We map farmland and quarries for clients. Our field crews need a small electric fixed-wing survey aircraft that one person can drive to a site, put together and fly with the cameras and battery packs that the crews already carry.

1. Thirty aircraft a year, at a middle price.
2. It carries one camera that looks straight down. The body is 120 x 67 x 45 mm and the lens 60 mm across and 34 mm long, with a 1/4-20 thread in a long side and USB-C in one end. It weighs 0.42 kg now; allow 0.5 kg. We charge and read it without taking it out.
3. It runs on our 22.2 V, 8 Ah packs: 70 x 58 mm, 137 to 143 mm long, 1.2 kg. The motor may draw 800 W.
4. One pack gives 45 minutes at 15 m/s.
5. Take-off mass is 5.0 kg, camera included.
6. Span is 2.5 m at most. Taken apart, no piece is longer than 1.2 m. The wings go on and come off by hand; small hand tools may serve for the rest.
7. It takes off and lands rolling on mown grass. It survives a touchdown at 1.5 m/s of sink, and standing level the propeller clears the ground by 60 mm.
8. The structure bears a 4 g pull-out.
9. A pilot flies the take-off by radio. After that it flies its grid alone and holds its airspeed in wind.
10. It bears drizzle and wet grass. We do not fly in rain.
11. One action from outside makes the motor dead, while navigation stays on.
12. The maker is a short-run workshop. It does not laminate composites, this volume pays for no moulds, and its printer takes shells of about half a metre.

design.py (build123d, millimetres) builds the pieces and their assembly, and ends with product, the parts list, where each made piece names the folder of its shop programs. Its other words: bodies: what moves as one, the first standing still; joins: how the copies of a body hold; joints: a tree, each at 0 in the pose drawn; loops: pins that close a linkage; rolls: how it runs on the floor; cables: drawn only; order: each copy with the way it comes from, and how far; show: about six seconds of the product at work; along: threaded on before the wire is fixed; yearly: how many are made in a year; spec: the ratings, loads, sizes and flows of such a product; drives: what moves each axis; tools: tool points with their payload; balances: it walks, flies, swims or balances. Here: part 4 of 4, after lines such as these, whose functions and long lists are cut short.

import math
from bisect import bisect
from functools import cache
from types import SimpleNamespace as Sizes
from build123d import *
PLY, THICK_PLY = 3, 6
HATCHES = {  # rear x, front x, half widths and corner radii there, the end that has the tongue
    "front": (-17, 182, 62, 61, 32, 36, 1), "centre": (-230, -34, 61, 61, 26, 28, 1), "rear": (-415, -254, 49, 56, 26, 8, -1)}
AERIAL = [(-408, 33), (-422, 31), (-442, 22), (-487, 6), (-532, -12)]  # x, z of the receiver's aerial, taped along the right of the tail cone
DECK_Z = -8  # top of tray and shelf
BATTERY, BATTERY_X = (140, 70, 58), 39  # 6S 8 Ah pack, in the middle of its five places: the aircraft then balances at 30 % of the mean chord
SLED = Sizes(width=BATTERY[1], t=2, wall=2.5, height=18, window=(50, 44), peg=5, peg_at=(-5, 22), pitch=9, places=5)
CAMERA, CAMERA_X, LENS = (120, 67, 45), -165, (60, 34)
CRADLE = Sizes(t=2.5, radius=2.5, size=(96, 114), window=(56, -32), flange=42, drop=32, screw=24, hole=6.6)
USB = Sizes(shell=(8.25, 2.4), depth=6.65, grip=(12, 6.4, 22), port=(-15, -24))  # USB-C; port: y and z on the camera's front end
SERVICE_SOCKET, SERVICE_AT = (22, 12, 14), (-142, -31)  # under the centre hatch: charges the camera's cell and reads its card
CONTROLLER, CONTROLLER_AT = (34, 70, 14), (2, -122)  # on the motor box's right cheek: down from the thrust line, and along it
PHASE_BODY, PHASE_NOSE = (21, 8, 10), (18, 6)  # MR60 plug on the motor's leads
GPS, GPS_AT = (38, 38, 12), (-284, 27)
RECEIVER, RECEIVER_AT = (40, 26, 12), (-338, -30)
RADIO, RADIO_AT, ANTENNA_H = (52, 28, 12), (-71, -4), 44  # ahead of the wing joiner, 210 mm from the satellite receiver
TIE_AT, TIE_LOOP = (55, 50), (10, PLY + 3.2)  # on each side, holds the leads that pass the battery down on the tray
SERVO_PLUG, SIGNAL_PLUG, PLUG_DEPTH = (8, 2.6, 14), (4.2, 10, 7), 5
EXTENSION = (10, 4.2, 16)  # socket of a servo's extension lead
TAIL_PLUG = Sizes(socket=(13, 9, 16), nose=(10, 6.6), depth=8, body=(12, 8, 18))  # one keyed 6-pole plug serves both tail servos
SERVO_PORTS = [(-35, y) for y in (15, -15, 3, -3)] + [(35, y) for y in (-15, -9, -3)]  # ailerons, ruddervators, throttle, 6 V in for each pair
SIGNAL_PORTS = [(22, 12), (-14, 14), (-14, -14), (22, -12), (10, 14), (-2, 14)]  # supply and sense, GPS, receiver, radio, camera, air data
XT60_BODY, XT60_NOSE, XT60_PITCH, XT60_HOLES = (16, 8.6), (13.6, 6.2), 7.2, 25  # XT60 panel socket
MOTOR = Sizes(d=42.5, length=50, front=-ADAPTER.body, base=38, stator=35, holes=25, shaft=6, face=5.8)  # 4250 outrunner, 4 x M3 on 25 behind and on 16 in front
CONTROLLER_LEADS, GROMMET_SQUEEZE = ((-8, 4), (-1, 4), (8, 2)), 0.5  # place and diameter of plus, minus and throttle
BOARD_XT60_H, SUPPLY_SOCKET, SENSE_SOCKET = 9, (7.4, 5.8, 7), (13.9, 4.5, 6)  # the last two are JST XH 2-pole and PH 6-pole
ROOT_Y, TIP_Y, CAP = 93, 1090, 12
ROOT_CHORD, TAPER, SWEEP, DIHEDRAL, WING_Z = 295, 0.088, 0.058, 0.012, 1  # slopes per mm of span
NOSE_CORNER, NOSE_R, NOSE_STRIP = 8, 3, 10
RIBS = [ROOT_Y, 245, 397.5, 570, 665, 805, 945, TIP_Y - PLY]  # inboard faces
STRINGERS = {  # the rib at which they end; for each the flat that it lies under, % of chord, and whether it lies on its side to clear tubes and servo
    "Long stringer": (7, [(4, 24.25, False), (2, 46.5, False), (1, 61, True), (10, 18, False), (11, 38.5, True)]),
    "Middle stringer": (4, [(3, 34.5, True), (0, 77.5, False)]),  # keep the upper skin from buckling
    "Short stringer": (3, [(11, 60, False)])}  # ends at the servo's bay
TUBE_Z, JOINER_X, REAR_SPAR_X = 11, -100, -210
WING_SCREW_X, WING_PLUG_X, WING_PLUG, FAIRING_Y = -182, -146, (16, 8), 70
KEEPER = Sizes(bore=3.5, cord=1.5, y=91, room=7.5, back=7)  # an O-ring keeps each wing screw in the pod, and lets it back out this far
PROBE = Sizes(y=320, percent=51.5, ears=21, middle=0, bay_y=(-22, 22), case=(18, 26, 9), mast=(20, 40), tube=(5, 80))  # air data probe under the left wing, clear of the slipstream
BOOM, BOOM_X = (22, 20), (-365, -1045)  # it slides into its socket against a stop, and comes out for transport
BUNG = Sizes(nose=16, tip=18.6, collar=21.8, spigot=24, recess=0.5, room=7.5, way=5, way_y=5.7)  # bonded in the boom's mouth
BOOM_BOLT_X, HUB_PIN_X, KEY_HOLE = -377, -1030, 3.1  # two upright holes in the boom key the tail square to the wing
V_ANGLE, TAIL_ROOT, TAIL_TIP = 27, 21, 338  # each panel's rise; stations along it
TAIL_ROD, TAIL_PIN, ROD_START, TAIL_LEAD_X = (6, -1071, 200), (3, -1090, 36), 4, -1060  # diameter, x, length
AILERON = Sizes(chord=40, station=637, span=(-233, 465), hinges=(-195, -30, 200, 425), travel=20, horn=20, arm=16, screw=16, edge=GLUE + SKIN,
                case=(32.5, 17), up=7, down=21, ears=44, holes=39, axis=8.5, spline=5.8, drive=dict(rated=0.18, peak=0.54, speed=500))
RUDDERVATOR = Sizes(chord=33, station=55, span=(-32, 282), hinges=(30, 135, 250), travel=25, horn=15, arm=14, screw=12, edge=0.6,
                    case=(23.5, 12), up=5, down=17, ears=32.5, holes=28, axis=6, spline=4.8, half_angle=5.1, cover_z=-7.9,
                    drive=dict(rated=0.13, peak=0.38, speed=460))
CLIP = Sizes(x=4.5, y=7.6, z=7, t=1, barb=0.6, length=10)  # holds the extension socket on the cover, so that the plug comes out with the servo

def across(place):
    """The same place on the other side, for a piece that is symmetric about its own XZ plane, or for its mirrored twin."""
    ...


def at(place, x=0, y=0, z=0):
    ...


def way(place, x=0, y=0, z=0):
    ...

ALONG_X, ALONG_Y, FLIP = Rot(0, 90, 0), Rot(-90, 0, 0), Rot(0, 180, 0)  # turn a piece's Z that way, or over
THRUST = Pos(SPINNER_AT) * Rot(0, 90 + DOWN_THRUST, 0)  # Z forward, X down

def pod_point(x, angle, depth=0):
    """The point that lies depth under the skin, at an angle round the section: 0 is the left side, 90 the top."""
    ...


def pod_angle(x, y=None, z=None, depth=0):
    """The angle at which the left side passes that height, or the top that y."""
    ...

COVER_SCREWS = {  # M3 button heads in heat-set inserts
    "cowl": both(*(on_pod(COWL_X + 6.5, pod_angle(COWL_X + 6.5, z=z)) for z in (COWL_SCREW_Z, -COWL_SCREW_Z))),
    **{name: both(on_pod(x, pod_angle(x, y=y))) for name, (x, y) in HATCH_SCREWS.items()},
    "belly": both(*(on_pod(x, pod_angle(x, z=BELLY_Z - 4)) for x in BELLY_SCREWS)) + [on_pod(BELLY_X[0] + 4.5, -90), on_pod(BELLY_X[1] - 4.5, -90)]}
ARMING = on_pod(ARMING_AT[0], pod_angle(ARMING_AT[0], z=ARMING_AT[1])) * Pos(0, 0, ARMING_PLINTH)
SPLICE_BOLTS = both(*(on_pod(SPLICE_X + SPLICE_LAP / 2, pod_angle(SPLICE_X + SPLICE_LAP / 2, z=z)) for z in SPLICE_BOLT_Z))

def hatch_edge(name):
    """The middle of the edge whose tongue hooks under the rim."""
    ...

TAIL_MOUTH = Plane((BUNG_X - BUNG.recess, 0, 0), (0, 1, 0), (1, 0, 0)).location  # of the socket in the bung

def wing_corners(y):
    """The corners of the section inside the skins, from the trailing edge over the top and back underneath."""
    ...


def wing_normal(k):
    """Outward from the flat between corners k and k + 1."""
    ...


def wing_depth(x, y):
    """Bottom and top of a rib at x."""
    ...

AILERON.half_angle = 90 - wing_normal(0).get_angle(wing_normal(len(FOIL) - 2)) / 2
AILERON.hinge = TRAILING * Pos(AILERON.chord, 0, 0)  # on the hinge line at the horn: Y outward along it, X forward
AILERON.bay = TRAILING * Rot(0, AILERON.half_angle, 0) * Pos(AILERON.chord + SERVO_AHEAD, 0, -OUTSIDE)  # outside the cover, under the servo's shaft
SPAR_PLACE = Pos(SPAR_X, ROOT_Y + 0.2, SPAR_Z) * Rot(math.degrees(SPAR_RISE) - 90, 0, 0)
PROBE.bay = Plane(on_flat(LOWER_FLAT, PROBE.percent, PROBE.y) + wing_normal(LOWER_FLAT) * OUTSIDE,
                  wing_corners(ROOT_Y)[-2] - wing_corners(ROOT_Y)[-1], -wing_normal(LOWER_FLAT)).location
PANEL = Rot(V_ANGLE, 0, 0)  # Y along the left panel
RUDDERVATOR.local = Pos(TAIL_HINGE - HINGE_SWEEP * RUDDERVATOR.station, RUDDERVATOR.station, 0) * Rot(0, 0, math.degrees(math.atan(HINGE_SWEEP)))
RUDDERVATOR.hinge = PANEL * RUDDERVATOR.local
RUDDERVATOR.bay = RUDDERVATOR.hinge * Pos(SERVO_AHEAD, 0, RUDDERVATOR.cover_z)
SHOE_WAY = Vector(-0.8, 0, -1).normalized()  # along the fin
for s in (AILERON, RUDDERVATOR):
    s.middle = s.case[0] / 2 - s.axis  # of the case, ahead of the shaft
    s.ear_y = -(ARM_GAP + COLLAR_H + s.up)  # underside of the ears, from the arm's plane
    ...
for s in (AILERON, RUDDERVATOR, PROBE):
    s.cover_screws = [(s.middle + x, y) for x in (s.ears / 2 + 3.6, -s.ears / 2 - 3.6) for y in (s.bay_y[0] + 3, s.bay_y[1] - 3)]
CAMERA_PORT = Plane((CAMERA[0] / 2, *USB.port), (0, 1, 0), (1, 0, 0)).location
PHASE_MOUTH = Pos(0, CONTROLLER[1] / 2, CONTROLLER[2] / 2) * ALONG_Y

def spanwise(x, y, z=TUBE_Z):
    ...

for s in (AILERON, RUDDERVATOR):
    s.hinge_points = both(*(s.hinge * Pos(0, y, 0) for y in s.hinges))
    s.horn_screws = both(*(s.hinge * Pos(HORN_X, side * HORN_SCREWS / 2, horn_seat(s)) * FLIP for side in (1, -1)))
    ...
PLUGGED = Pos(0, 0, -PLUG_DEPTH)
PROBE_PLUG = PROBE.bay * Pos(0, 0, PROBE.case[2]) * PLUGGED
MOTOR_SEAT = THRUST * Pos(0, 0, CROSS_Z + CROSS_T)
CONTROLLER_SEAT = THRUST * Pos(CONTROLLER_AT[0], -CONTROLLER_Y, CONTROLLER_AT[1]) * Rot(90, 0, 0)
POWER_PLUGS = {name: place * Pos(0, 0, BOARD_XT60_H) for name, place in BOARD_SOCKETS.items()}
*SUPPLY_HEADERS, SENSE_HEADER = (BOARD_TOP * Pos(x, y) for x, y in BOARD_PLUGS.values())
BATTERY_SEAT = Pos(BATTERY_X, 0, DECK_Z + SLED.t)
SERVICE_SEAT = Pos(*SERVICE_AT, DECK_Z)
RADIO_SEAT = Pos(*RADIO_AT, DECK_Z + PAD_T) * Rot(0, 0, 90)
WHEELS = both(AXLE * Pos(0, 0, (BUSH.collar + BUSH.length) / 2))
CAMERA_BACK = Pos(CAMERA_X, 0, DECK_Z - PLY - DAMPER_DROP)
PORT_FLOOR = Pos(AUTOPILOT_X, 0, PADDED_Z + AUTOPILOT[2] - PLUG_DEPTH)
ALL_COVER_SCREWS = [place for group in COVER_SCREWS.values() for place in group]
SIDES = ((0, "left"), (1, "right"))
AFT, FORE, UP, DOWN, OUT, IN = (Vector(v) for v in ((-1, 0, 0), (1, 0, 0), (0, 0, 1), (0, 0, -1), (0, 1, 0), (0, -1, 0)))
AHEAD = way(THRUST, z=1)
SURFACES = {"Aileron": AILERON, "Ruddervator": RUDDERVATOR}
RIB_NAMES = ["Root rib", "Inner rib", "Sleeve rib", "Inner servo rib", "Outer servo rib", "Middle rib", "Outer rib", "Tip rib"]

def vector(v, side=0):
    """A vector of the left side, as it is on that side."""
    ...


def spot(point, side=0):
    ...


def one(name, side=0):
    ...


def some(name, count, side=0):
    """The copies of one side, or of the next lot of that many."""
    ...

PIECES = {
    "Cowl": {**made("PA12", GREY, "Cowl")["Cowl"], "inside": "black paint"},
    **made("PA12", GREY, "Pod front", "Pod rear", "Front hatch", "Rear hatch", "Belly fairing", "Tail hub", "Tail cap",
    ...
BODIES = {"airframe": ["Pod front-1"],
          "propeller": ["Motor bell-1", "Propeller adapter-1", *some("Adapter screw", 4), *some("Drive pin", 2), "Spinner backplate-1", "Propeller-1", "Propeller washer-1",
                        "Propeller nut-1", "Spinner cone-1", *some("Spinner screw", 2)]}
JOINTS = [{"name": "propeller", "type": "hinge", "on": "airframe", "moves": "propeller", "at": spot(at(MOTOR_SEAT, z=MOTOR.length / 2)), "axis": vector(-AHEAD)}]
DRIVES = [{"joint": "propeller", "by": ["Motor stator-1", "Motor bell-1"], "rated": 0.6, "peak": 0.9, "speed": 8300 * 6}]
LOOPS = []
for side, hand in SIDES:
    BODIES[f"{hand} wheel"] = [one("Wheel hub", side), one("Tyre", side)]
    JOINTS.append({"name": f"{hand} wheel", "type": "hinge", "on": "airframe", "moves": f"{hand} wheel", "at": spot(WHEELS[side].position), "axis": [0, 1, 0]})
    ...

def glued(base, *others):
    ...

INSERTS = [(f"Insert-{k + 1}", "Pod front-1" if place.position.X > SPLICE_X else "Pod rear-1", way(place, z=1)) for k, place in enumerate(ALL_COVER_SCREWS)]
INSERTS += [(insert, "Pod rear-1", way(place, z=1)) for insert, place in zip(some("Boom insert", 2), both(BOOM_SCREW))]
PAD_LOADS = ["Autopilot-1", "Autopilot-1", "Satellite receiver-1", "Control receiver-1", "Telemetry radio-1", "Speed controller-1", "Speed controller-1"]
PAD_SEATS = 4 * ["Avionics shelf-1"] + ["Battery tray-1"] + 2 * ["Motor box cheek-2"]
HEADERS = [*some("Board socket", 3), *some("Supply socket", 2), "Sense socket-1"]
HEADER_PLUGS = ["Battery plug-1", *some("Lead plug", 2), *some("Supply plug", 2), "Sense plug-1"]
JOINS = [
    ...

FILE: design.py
    *glued("Pod front-1", "Firewall-1", "Gear plate-1", "Front gear bulkhead-1", "Rear gear bulkhead-1", "Battery tray-1", "Main former-1", "Avionics shelf-1", "Pod sleeve-1", "Pod rear-1"),
    *(join for shell in ("Pod front-1", "Pod rear-1") for join in glued(shell, *some("Splice strap", 2))),
    *glued("Pod rear-1", "Avionics shelf-1", "Wing former-1", "Boom former-1", "Cone former-1", "Rear sleeve-1", "Boom socket-1"), ["Centre hatch-1", "Pod rear-1", "snap"],
    *glued("Boom bung-1", "Boom-1", "Tail socket-1"), *glued("Skid shoe-1", "Skid sole-1"),
    *glued("Belly fairing-1", "Camera window-1"), *glued("Lower skin left-1", "Probe frame-1"),
    *glued("Tail hub-1", "Boom-1", "Hub pin-1", *some("Tail rod", 2), *some("Tail pin", 2)),
    *([insert, shell, "press"] for insert, shell, _ in INSERTS),
    *glued("Gear plate-1", *some("Gear nut", 4)), *([pin, "Propeller adapter-1", "press"] for pin in some("Drive pin", 2)),
    *([washer, holder, "glue"] for washer, holder in zip(some("Catch washer", 2), some("Catch nut", 2, 1))),
    *([ball, plate, "snap"] for ball in some("Damper rubber", 4) for plate in ("Avionics shelf-1", "Camera cradle-1")),
    # The pads are self-adhesive and peel off; the straps close by hook and loop
    *(join for k, pair in enumerate(zip(PAD_LOADS, PAD_SEATS)) for join in glued(f"Foam pad-{k + 1}", *pair)),
    *([strap, piece, "tie"] for strap in some("Battery strap", 2) for piece in ("Battery-1", "Battery sled-1", "Battery tray-1")),
    *([tie, "Battery tray-1", "tie"] for tie in some("Cable tie", 2)), *(["Controller tie-1", piece, "tie"] for piece in ("Speed controller-1", "Motor box cheek-2")),
    *([socket, "Power board-1", "solder"] for socket in HEADERS),
    *([plug, socket, "press"] for plug, socket in zip(HEADER_PLUGS, HEADERS)),
    *([plug, socket, "press"] for plug, socket in zip((one(f"{kind} plug", side) for kind in SURFACES for side, _ in SIDES), some("Extension socket", 4))),
    ["Boom plug-1", "Tail socket-1", "press"], ["Camera plug-1", "Camera-1", "press"],
    ["Arming plug-1", "Power socket-1", "press"], ["Phase plug-1", "Speed controller-1", "press"], ["Probe plug-1", "Air data probe-1", "press"],
    *([plug, "Autopilot-1", "press"] for plug in some("Servo plug", len(SERVO_PORTS)) + some("Signal plug", len(SIGNAL_PORTS)))]
for side, hand in SIDES:
    ribs = [one(name, side) for name in RIB_NAMES]
    strips = [one(name, side) for name in ("Leading edge", "Trailing edge", "False spar")]
    JOINS += [
        *glued(f"Root fairing {hand}-1", "Pod front-1", "Pod rear-1", "Pod sleeve-1", "Rear sleeve-1", one("Wing socket", side)),
        [one("Keeper ring", side), one("Wing screw", side), "press"],
        *glued(one("Main spar", side), *ribs, f"Wing tip {hand}-1"), *glued(one("Rear spar", side), *ribs[:2]), *glued(one("Wing sleeve", side), *ribs[:3]),
        *glued(f"Upper skin {hand}-1", *ribs, *strips), *glued(f"Lower skin {hand}-1", *ribs, *strips), *glued(f"Servo frame {hand}-1", f"Lower skin {hand}-1", *ribs[3:5]),
        *(join for name, (last, runs) in STRINGERS.items() for copy, (flat, *_) in zip(some(name, len(runs), side), runs)
          for join in glued(copy, f"{'Upper' if flat < NOSE_CORNER else 'Lower'} skin {hand}-1", *ribs[1:last + 1])),
        *([some("Extension socket", 2, k)[side], f"{kind} servo cover {hand}-1", "snap"] for k, kind in enumerate(SURFACES)),
        *glued(ribs[0], one("Wing plug", side), one("Root nut", side)), *glued(ribs[1], one("Rear joiner stop", side)), *glued(ribs[2], one("Joiner stop", side)),
        *glued(ribs[-1], f"Wing tip {hand}-1"), *glued(strips[2], *some("Aileron hinge fork", len(AILERON.hinges), side)),
        *glued(f"Tail panel {hand}-1", "Tail hub-1", one("Tail rod", side), one("Tail pin", side), one("Tail cap", side), *some("Ruddervator hinge fork", len(RUDDERVATOR.hinges), side)),
        *(join for kind, s in SURFACES.items() for join in glued(one(kind, side), *some(f"{kind} hinge eye", len(s.hinges), side)))]


# ---- Order of assembly

def put(names, source=None, travel=0, side=0):
    step = {"put": [names] if isinstance(names, str) else names}
    return {**step, "from": vector(source, side), "travel": travel} if source else step


def led(names, *moves, side=0):
    """Put in by several straight moves, listed from its place outward."""
    return {"put": [names] if isinstance(names, str) else names, "path": [vector(move, side) for move in moves]}


def group(name, steps, source, travel, side=0):
    return [{"group": name, "steps": steps}, put(f"@{name}", source, travel, side)]


def cover_screws(name):
    first = ALL_COVER_SCREWS.index(COVER_SCREWS[name][0]) + 1
    return [put(f"Cover screw-{first + k}", way(place, z=1), 10) for k, place in enumerate(COVER_SCREWS[name])]


def shell_steps(shell):
    return [put(shell), *(put(insert, source, 8) for insert, host, source in INSERTS if host == shell)]


def hatch_step(name):
    """Its tongue hooks under the rim, and it swings down."""
    out, edge = HATCHES[name][-1], hatch_edge(name)
    return {**led(f"{name.capitalize()} hatch-1", way(edge, -4.5 * out, 0, 0.4), UP * 60), "turn": {"at": spot(edge.position), "axis": [0, out, 0], "angle": 5 if name == "centre" else 4}}


def battery_step():
    """Its tail goes under the rim and against the rear pad, and its nose swings down."""
    return {**led("Battery-1", way(Rot(0, -12, 0), x=36), UP * 90), "turn": {"at": spot(at(BATTERY_SEAT, -BATTERY[0] / 2, 0, SLED.height)), "axis": [0, -1, 0], "angle": 12}}


def control_steps(kind, side):
    """Servo, surface and pushrod go onto a finished panel. The servo is plugged in outside it, on the extension's loop."""
    s, hand = SURFACES[kind], SIDES[side][1]
    name, outward, below = f"{hand} {kind.lower()}", way(s.hinge, y=1), way(s.hinge, z=-1)
    hinges = zip(some(f"{kind} hinge fork", len(s.hinges), side), some(f"{kind} hinge eye", len(s.hinges), side))
    ends = [put(copy, way(s.rod, x=end), 12, side) for part in ("locknut", "clevis") for copy, end in zip(some(f"{kind} {part}", 2, side), (-1, 1))]
    return [
        *group(f"{name} servo", [put(f"{kind} servo cover {hand}-1"), put([one(f"{kind} servo", side), one(f"{kind} servo arm", side)], way(s.bay, z=1), 35, side),
                                 put(some(f"{kind} servo screw", 2, side), outward, 12, side), put(some("Extension socket", 2, list(SURFACES).index(kind))[side], way(s.bay, z=1), 20, side),
                                 put(one(f"{kind} plug", side), way(s.socket, z=1), 10, side)], way(s.bay, z=-1), 30, side),
        put(some(f"{kind} cover screw", 4, side), way(s.bay, z=-1), 8, side),
        *group(name, [put(one(kind, side)), *(put(list(pair), way(s.hinge, x=1), 18, side) for pair in hinges), put(one(f"{kind} horn", side), below, 10, side),
                      put(one(f"{kind} nut plate", side), -below, 10, side), put(some(f"{kind} horn screw", 2, side), below, 15, side)], way(s.hinge, x=-1), 60, side),
        *group(f"{name} rod", [put(one(f"{kind} pushrod", side)), *ends], below, 15, side),
        put(some(f"{kind} clevis pin", 2, side), outward, 8, side)]


def wing_steps(side, hand):
    along, below = way(SPAR_PLACE, z=1), way(PROBE.bay, z=-1)
    probe = [*group("probe", [put("Air data probe-1"), put("Probe plug-1", -below, 10)], below, 20), put(some("Probe screw", 4), below, 8)]
    return [
        put(one("Main spar", side)), put([one(name, side) for name in RIB_NAMES], along, 1020, side), put(one("Root nut", side), OUT, 10, side),
        put(one("Wing sleeve", side), IN, 320, side), put(one("Rear spar", side), IN, 170, side), put([one("Joiner stop", side), one("Rear joiner stop", side)], OUT, 20, side),
        put(one("Wing plug", side), IN, 15, side), put(one("Leading edge", side), FORE, 20), put(one("Trailing edge", side), AFT, 20), put(one("False spar", side), AFT, 20),
        *(put(copy, wing_normal(flat), 12, side) for name, (_, runs) in STRINGERS.items() for copy, (flat, *_) in zip(some(name, len(runs), side), runs)),
        put(f"Servo frame {hand}-1", way(AILERON.bay, z=-1), 20, side), *([] if side else [put("Probe frame-1", below, 20)]),
        put(f"Lower skin {hand}-1", DOWN, 50), put(f"Upper skin {hand}-1", UP, 50), put(f"Wing tip {hand}-1", along, 20, side),
        *control_steps("Aileron", side), *([] if side else probe)]


def wing_fitting(side, hand):
    """The wing screw is backed out to its keeper while the wing slides on."""
    steps, slide = group(f"{hand} wing", wing_steps(side, hand), OUT, 320, side)
    return [led(one("Wing screw", side), IN * 32, UP * 14, IN * 16, UP * 60, side=side), put(one("Keeper ring", side), OUT, 15, side),
            steps, {**slide, "aside": {one(name, side): vector(IN * KEEPER.back, side) for name in ("Wing screw", "Keeper ring")}}]


def panel_steps(side, hand):
    outward = way(PANEL, y=1)
    return [put([one("Tail rod", side), one("Tail pin", side)], outward, 30, side), put(f"Tail panel {hand}-1", outward, 200, side), put(one("Tail cap", side), outward, 10, side),
            *control_steps("Ruddervator", side)]


def wheel_steps(side):
    return [put(one("Axle bush", side), OUT, 10, side), put([one("Wheel hub", side), one("Tyre", side)], OUT, 30, side), put(one("Axle washer", side), OUT, 10, side),
            put(one("Axle", side), OUT, 45, side), put(one("Foot washer", side), IN, 12, side), put(one("Axle nut", side), IN, 12, side)]


ORDER = [
    put("Gear plate-1"), put(some("Gear nut", 4), UP, 10), put("Front gear bulkhead-1", FORE, 10), put("Rear gear bulkhead-1", AFT, 10), put("Battery tray-1", UP, 15),
    put(some("Board nut", 4), DOWN, 10), put(some("Board spacer", 4), UP, 15),
    *group("motor box", [put("Motor box cheek-1"), put(some("Motor box lid", 2), IN, 10), put("Motor box cheek-2", IN, 10),
                         *group("motor plate", [put("Motor plate-1"), put(some("Firewall nut", 4), -AHEAD, 10)], AHEAD, 15), put("Firewall-1", -AHEAD, 15)], FORE, 15),
    put("Main former-1", AFT, 10), put("Avionics shelf-1", AFT, 10), put("Wing former-1", UP, 10), put("Boom former-1", AFT, 10),
    *group("boom stop", [put("Boom stop-1"), put("Boom nut-1", DOWN, 10)], UP, 50), put("Boom socket-1", AFT, 40), put("Cone former-1", AFT, 15),
    put(some("Damper rubber", 4), DOWN, 15), put(some("Catch bolt", 2), UP, 35), put(some("Catch nut", 2), DOWN, 30),
    put("Camera cradle-1", DOWN, 20), put(some("Catch washer", 2), DOWN, 15), put(some("Catch nut", 2, 1), DOWN, 15),
    *group("front shell", shell_steps("Pod front-1"), FORE, 470),
    *group("rear shell", shell_steps("Pod rear-1"), AFT, 440),
    *(led(one("Splice strap", side), IN * 25, UP * 60, side=side) for side, _ in SIDES),
    *(step for k, place in enumerate(SPLICE_BOLTS) for step in (put(one("Splice bolt", k), way(place, z=1), 15), *(led(one(name, k), way(place, z=-30), UP * 70) for name in ("Splice washer", "Splice nut")))),
    *(put(f"Root fairing {hand}-1", OUT, 30, side) for side, hand in SIDES), put(["Pod sleeve-1", "Rear sleeve-1"], OUT, 200),
    *(put(one("Wing socket", side), OUT, 15, side) for side, _ in SIDES), put("Power socket-1", way(ARMING, z=1), 25), put(some("Socket screw", 2), way(ARMING, z=1), 10),
    *group("tail", [put("Tail hub-1"), *group("skid", [put("Skid shoe-1"), put("Skid sole-1", DOWN, 15)], SHOE_WAY, 15), put("Shoe screw-1", OUT, 8),
                    put("Boom-1", FORE, 80), put("Hub pin-1", UP, 30), *(step for side in SIDES for step in panel_steps(*side)),
                    *group("bung", [put("Boom bung-1"), put("Tail socket-1", FORE, 20)], FORE, 30)], AFT, 260),
    put("Boom bolt-1", UP, 45), *(put(one("Boom screw", side), OUT, 8, side) for side, _ in SIDES),
    *group("gear", [put("Gear bow-1"), *wheel_steps(0), *wheel_steps(1)], DOWN, 20), put(some("Gear bolt", 4), DOWN, 25),
    {"group": "board", "steps": [put("Power board-1"), put(HEADERS, UP, 10)]}, led("@board", UP * 12, AFT * 50, UP * 70),
    put(some("Board washer", 4), UP, 70), put(some("Board screw", 4), UP, 70),
    *group("controller", [put("Speed controller-1"), put(["Foam pad-6", "Foam pad-7"], OUT, 10)], AHEAD, 110), {"put": ["Controller tie-1"], "in_place": "tied"},
    led("Firewall grommet-1", -AHEAD * 8, AFT * 35 + UP * 22, UP * 60),
    *group("motor", [put(["Motor base-1", "Motor stator-1", "Motor bell-1"]), put("Cross mount-1", -AHEAD, 10), put(some("Motor screw", 4), -AHEAD, 12),
                     *group("adapter", [put("Propeller adapter-1"), put(some("Drive pin", 2), AHEAD, 35)], AHEAD, 10), put(some("Adapter screw", 4), AHEAD, 35)], AHEAD, 10),
    put(some("Mount screw", 4), AHEAD, 15), put("Phase plug-1", AHEAD, 15), put("Cowl-1", FORE, 190), *cover_screws("cowl"),
    put(some("Foam pad", 5), UP, 80), put(PAD_LOADS[1:4], UP, 80), *group("radio", [put("Telemetry radio-1"), put("Telemetry antenna-1", OUT, 10)], UP, 80),
    put("Service socket-1", UP, 80), led("Boom plug-1", FORE * 14, UP * 80),
    put(some("Servo plug", len(SERVO_PORTS)) + some("Signal plug", len(SIGNAL_PORTS)) + HEADER_PLUGS[1:], UP, 70),
    {"put": some("Cable tie", 2), "in_place": "tied"}, put("Camera-1", DOWN, 60), put("Camera screw-1", OUT, 10), put("Camera plug-1", FORE, 10),
    *group("belly", [put("Belly fairing-1"), put("Camera window-1", UP, 20)], DOWN, 100), *cover_screws("belly"),
    put("Spinner backplate-1", AHEAD, 35), put("Propeller-1", AHEAD, 30), put("Propeller washer-1", AHEAD, 20), put("Propeller nut-1", AHEAD, 20),
    put("Spinner cone-1", AHEAD, 40), put(some("Spinner screw", 2), AHEAD, 30),
    put(["Wing joiner-1", "Rear joiner-1"], OUT, 500), *(step for side in SIDES for step in wing_fitting(*side)),
    {"group": "sled", "steps": [put("Battery sled-1"), put(some("Battery pad", 2), UP, 20)]}, led("@sled", UP * 35, FORE * 38, UP * 50),
    battery_step(), {"put": some("Battery strap", 2), "in_place": "tied"}, put("Battery plug-1", UP, 70),
    hatch_step("rear"), *cover_screws("rear"), hatch_step("front"), *cover_screws("front"), hatch_step("centre"),
    put("Arming plug-1", way(ARMING, z=1), 15)]


# ---- Wiring

def lead(d, colour, *points, side=0):
    """A cable through these points. A place stands for a terminal, which the cable leaves along its Z."""
    spots = [p.position if isinstance(p, Location) else Vector(p) for p in points]
    ways = [((b - a).normalized() + (c - b).normalized()) for a, b, c in zip(spots, spots[1:], spots[2:])]
    first = way(points[0], z=1) if isinstance(points[0], Location) else spots[1] - spots[0]
    last = way(points[-1], z=-1) if isinstance(points[-1], Location) else spots[-1] - spots[-2]
    return {"d": d, "finish": f"{colour} rubber", "through": [["airframe", spot(p, side), vector(w.normalized(), side)] for p, w in zip(spots, (first, *ways, last))]}


def terminal(x, y, z, facing):
    return Plane((x, y, z), z_dir=facing).location


def cup(socket, pole):
    return socket * Pos(pole * XT60_PITCH / 2, 0, -14) * FLIP


def power_pole(name, pole):
    return POWER_PLUGS[name] * Pos(pole * XT60_PITCH / 2, 0, 12)


def header_top(place, size):
    return place * Pos(0, 0, size[2] + 3)


def controller_lead(x):
    return CONTROLLER_SEAT * Pos(x, -CONTROLLER[1] / 2, CONTROLLER[2] / 2) * Rot(90, 0, 0)


def servo_port(k):
    return PORT_FLOOR * Pos(*SERVO_PORTS[k], SERVO_PLUG[2])


def signal_port(k):
    return PORT_FLOOR * Pos(*SIGNAL_PORTS[k], SIGNAL_PLUG[2])


def in_wing(y, percent=54.5):
    x = wing_corners(y)[0].X + (ROOT_CHORD - TAPER * (y - ROOT_Y)) * (1 - percent / 100)
    return x, y, sum(wing_depth(x, y)) / 2


def in_bay(s, *points):
    """Points over a servo cover, from the middle of the servo's case."""
    return [at(s.bay, s.middle + x, y, z) for x, y, z in points]


def socket_back(mouth, up=0):
    return mouth * Pos(up, 0, -EXTENSION[2]) * FLIP


def plug_back(mouth):
    return mouth * PLUGGED * Pos(0, 0, SERVO_PLUG[2])


def in_tie(y):
    """Along the tray and through the tie on the side of y."""
    return [(TIE_AT[0] + x, y, DECK_Z + z) for x, z in ((50, 7), (20, 2.2), (0, 1.7), (-20, 2.2), (-60, 8))]


def on_cone(x, z, depth=-1):
    return pod_point(x, pod_angle(x, z=z), depth)


BATTERY_FRONT = BATTERY_X + BATTERY[0] / 2
THROTTLE_X, THROTTLE_D = CONTROLLER_LEADS[2]
# 178 Wh: an hour's cruise at 15 m/s on 150 W. The motor is matched to the full pack: at 25.2 V and full throttle, standing, it turns 8300 rpm
#   and takes 30 A, 750 W of its 800, for 0.77 N m and 32 N of thrust; at 22.2 V, 7400 rpm, 24 A and 520 W.
# 22.2 V (25.2 full), rated 36 A: battery - XT60 - power board (shunt, 50 A fuse) - XT60 - arming plug, and back - XT60 - 60 A speed controller - MR60 - motor. 12 AWG.
#   Pulling the arming plug cuts the motor and leaves the avionics on, and so does that fuse; the receiver's failsafe shuts the throttle.
#   The three converters bear 60 V and have a fuse each; a suppressor diode clamps the surge of plugging in.
# 6 V, 3 A from the board's first converter: through the autopilot's servo rail and the wing plugs to the two aileron servos (1.2 A each,
#   stalled). 6 V, 3 A from its second: through the rail and the boom to the two ruddervator servos (1.4 A each). Each has its pulse line. 22 AWG.
#   Every servo plugs into an extension on its own cover, whose loop lets the cover come out; the tail's two extensions end in one
#   keyed socket, fixed in the boom's bung, so that nothing loose enters the pod and they cannot be crossed.
# 5 V, 2 A from its third converter, with the current and voltage signals: the autopilot, and from there the satellite receiver, the control
#   receiver, the telemetry radio and, through the left wing plug, the air data probe, which gives airspeed and height from free air.
#   The autopilot gives the throttle pulse, and triggers the camera, which has its own cell.
# 5 V, 3 A on the ground, from a computer or charger: service socket under the centre hatch - USB lead - camera, for its cell and its pictures.
CABLES = [
    *(lead(4, colour, terminal(BATTERY_FRONT, 4, z, FORE), (BATTERY_FRONT + 21, 18, z + 4), (141 - 4 * pole, 38, z + 2), power_pole("battery", pole))  # slack for the sled's places
      for colour, z, pole in (("red", 39, 1), ("black", 44, -1))),
    *(lead(4, "red", power_pole("arming", pole), (150 - 4 * pole, 8, 39 - 2 * pole), (165 - 4 * pole, 34, 30), cup(ARMING, -pole)) for pole in (1, -1)),
    *(lead(d, colour, controller_lead(x), at(controller_lead(x), z=12), (160 - 3 * pole, -35, 36 + 2 * pole), power_pole("motor", pole)) for colour, (x, d), pole in zip(("red", "black"), CONTROLLER_LEADS, (1, -1))),
    *(lead(4, colour, CONTROLLER_SEAT * PHASE_MOUTH * Pos(6 * k, 0, PHASE_BODY[2]), at(MOTOR_SEAT, 6 * k + 1, -39, 1),
           MOTOR_SEAT * Rot(0, 0, 14 * k) * Pos(0, -MOTOR.base / 2, 4) * Rot(90, 0, 0)) for k, colour in ((-1, "red"), (0, "yellow"), (1, "black"))),
    lead(THROTTLE_D, "white", controller_lead(THROTTLE_X), at(controller_lead(THROTTLE_X), z=14), (140, -55, 8), *in_tie(-TIE_AT[1] - 3), (-72, -46, 33), (-104, -32, 38), (-121, -19, 29), servo_port(4)),
    lead(2.4, "black", header_top(SUPPLY_HEADERS[0], SUPPLY_SOCKET), (156, -40, 22), (136, -49, 15), *in_tie(-TIE_AT[1]), (-70, -41, 35), (-104, -26, 41), (-121, -13, 31), servo_port(5)),
    lead(2.4, "black", header_top(SUPPLY_HEADERS[1], SUPPLY_SOCKET), (160, -10, 28), (134, -38, 28), *in_tie(-TIE_AT[1] + 3), (-68, -36, 37), (-104, -20, 44), (-121, -7, 33), servo_port(6)),
    lead(3, "grey", header_top(SENSE_HEADER, SENSE_SOCKET), (153, 46, 21), (132, 52, 13), *in_tie(TIE_AT[1]), (-72, 48, 33), (-106, 32, 38), (-132, 16, 26), signal_port(0)),
    lead(3, "grey", terminal(GPS_AT[0] + GPS[0] / 2, 20, 0, FORE), (-246, 18, 14), (-217, 14, 36), (-184, 14, 34), signal_port(1)),
    lead(3, "grey", terminal(RECEIVER_AT[0] + RECEIVER[0] / 2, -24, 0, FORE), (-270, -18, 18), (-217, -14, 36), (-184, -14, 36), signal_port(2)),
    lead(3, "grey", RADIO_SEAT * Pos(-12, 4, RADIO[2]), (-88, -14, 42), (-118, -12, 46), signal_port(3)),
    lead(2, "black", CAMERA_BACK * spanwise(42, CAMERA[1] / 2, -CRADLE.screw), (-130, 59, -36), (-135, 62, -9), (-138, 50, 17), (-147, 24, 25), signal_port(4)),
    lead(3.5, "black", SERVICE_SEAT * Pos(0, -SERVICE_SOCKET[1] / 2, 10) * Rot(90, 0, 0), (-142, -52, 1), (-141, -62, -12), (-126, -62, -38), (-88, -56, -48), (-64, -35, -48),
         CAMERA_BACK * CAMERA_PORT * Pos(0, 0, USB.grip[2])),
    lead(2.4, "grey", signal_port(5), (-157, 26, 22), (-146, 52, 13), (WING_PLUG_X + 3, 68, TUBE_Z), spanwise(WING_PLUG_X + 3, ROOT_Y - 12) * FLIP),
    lead(2.4, "grey", spanwise(WING_PLUG_X + 3, ROOT_Y + THICK_PLY + 2), in_wing(RIBS[1], 52), at(PROBE_PLUG, y=-12, z=SIGNAL_PLUG[2] + 10), PROBE_PLUG * Pos(0, 0, SIGNAL_PLUG[2])),
    lead(1.6, "#cfc9b0", terminal(RECEIVER_AT[0] - RECEIVER[0] / 2, 28, 0, AFT), (-389, 34, 7), on_cone(*AERIAL[0], 10), on_cone(*AERIAL[0], 0), *(on_cone(*p) for p in AERIAL[1:]), side=1)]

for side, _ in SIDES:
    aileron_port, tail_port = (across(servo_port(k + side)) if side else servo_port(k) for k in (0, 2))
    CABLES += [
        lead(2.4, "orange", aileron_port, (-186, 26, 32), (-158, 42, 24), (WING_PLUG_X - 1, 68, TUBE_Z), spanwise(WING_PLUG_X - 1, ROOT_Y - 12) * FLIP, side=side),
        lead(2.4, "orange", spanwise(WING_PLUG_X - 1, ROOT_Y + THICK_PLY + 2), in_wing(RIBS[1]), in_wing(PROBE.y, 58), *(in_wing(y) for y in RIBS[2:4]),
             *in_bay(AILERON, (-26, -44, 12), (-35, -12, 11), (-29, 15, 12), (-10, 23, 11), (13, 24, 10), (21, 16, 10)), socket_back(AILERON.socket, 2), side=side),
        lead(2.4, "orange", tail_port, (-204, 3, 31), (-222, 3, 33), (-270, 4, 10), TAIL_MOUTH * Pos(3, 0, TAIL_PLUG.body[2]), side=side),
        lead(2.4, "orange", TAIL_MOUTH * Pos(4, 0, -TAIL_PLUG.socket[2]) * FLIP, *((x, BUNG.way_y, 0) for x in (BOOM_BOLT_X, BOOM_X[0] - BUNG.spigot - 10)),
             (HUB_PIN_X + 40, 5, 0), (HUB_PIN_X, 5, 0), (BOOM_X[1] - 4, 2, 0),
             at(PANEL, TAIL_LEAD_X, 11), at(PANEL, TAIL_LEAD_X - 1, TAIL_ROOT + 5),
             *in_bay(RUDDERVATOR, (-25, -8, 10), (-23, 14, 10), (-8, 26, 9), (13, 25, 9), (21, 16, 10)), socket_back(RUDDERVATOR.socket, 2), side=side),
        *(lead(2.4, "orange", s.servo * Pos(s.middle - s.case[0] / 2, 0, 4 - s.down) * Rot(0, -90, 0), *in_bay(s, (-s.ears / 2 - 6, s.ear_y - s.down + 15, 8), (-s.ears / 2 - 6, CLIP.y - 11, 8)), plug_back(s.socket), side=side) for s in SURFACES.values())]

product = {
    "name": "Electric fixed-wing survey UAV",
    "yearly": 30,
    "pieces": PIECES,
    "bodies": BODIES,
    "joins": JOINS,
    "joints": JOINTS,
    "loops": LOOPS,
    "drives": DRIVES,
    "rolls": {"along": [1, 0, 0], "wheels": [[f"{hand} wheel", one("Tyre", side)] for side, hand in SIDES]},
    "balances": True,
    "tools": [{"on": "Camera cradle-1", "at": spot(at(CAMERA_BACK, z=-CAMERA[2])), "payload_kg": 0.5}],
    # Rails: 22.2 V, rated 36 A, to the motor, twice 6 V 3 A to the servos, 5 V 2 A to the avionics; sources, drivers and leads are listed under Wiring
    "cables": CABLES,
    "order": ORDER,
    "show": [
        {"move": {"propeller": 720, "left aileron servo": 25, "right aileron servo": -25}, "seconds": 1, "steady": True},
        {"move": {"propeller": 1440, "left aileron servo": -25, "right aileron servo": 25}, "seconds": 1, "steady": True},
        {"move": {"propeller": 2160, "left aileron servo": 0, "right aileron servo": 0, "left ruddervator servo": 26, "right ruddervator servo": -26}, "seconds": 1, "steady": True},
        {"move": {"propeller": 2880, "left ruddervator servo": -26, "right ruddervator servo": 26}, "seconds": 1, "steady": True},
        {"move": {"propeller": 4320, "left ruddervator servo": 0, "right ruddervator servo": 0, "roll": 200}, "seconds": 1, "steady": True},
        {"move": {"propeller": 7200, "left ruddervator servo": 20, "right ruddervator servo": 20, "roll": 900}, "seconds": 1.5, "steady": True}],
    "spec": {"grams": 5000,
             "size": [None, 2200, None], "volts": 22.2, "watts": 800,
             "loads": [  # both wings' lift in a 4 g pull-out, which the joiner balances and hands to the pod; the static thrust; a hard touchdown on one wheel
                 {"on": "Wing joiner-1", "newtons": 220, "way": vector(UP), "at": spot((JOINER_X, 0, TUBE_Z))},
                 {"on": "Propeller adapter-1", "newtons": 32, "way": vector(AHEAD), "at": spot(THRUST.position)},
                 {"on": "Axle bush-2", "newtons": 130, "way": vector(UP), "at": spot(WHEELS[1].position)}]}}
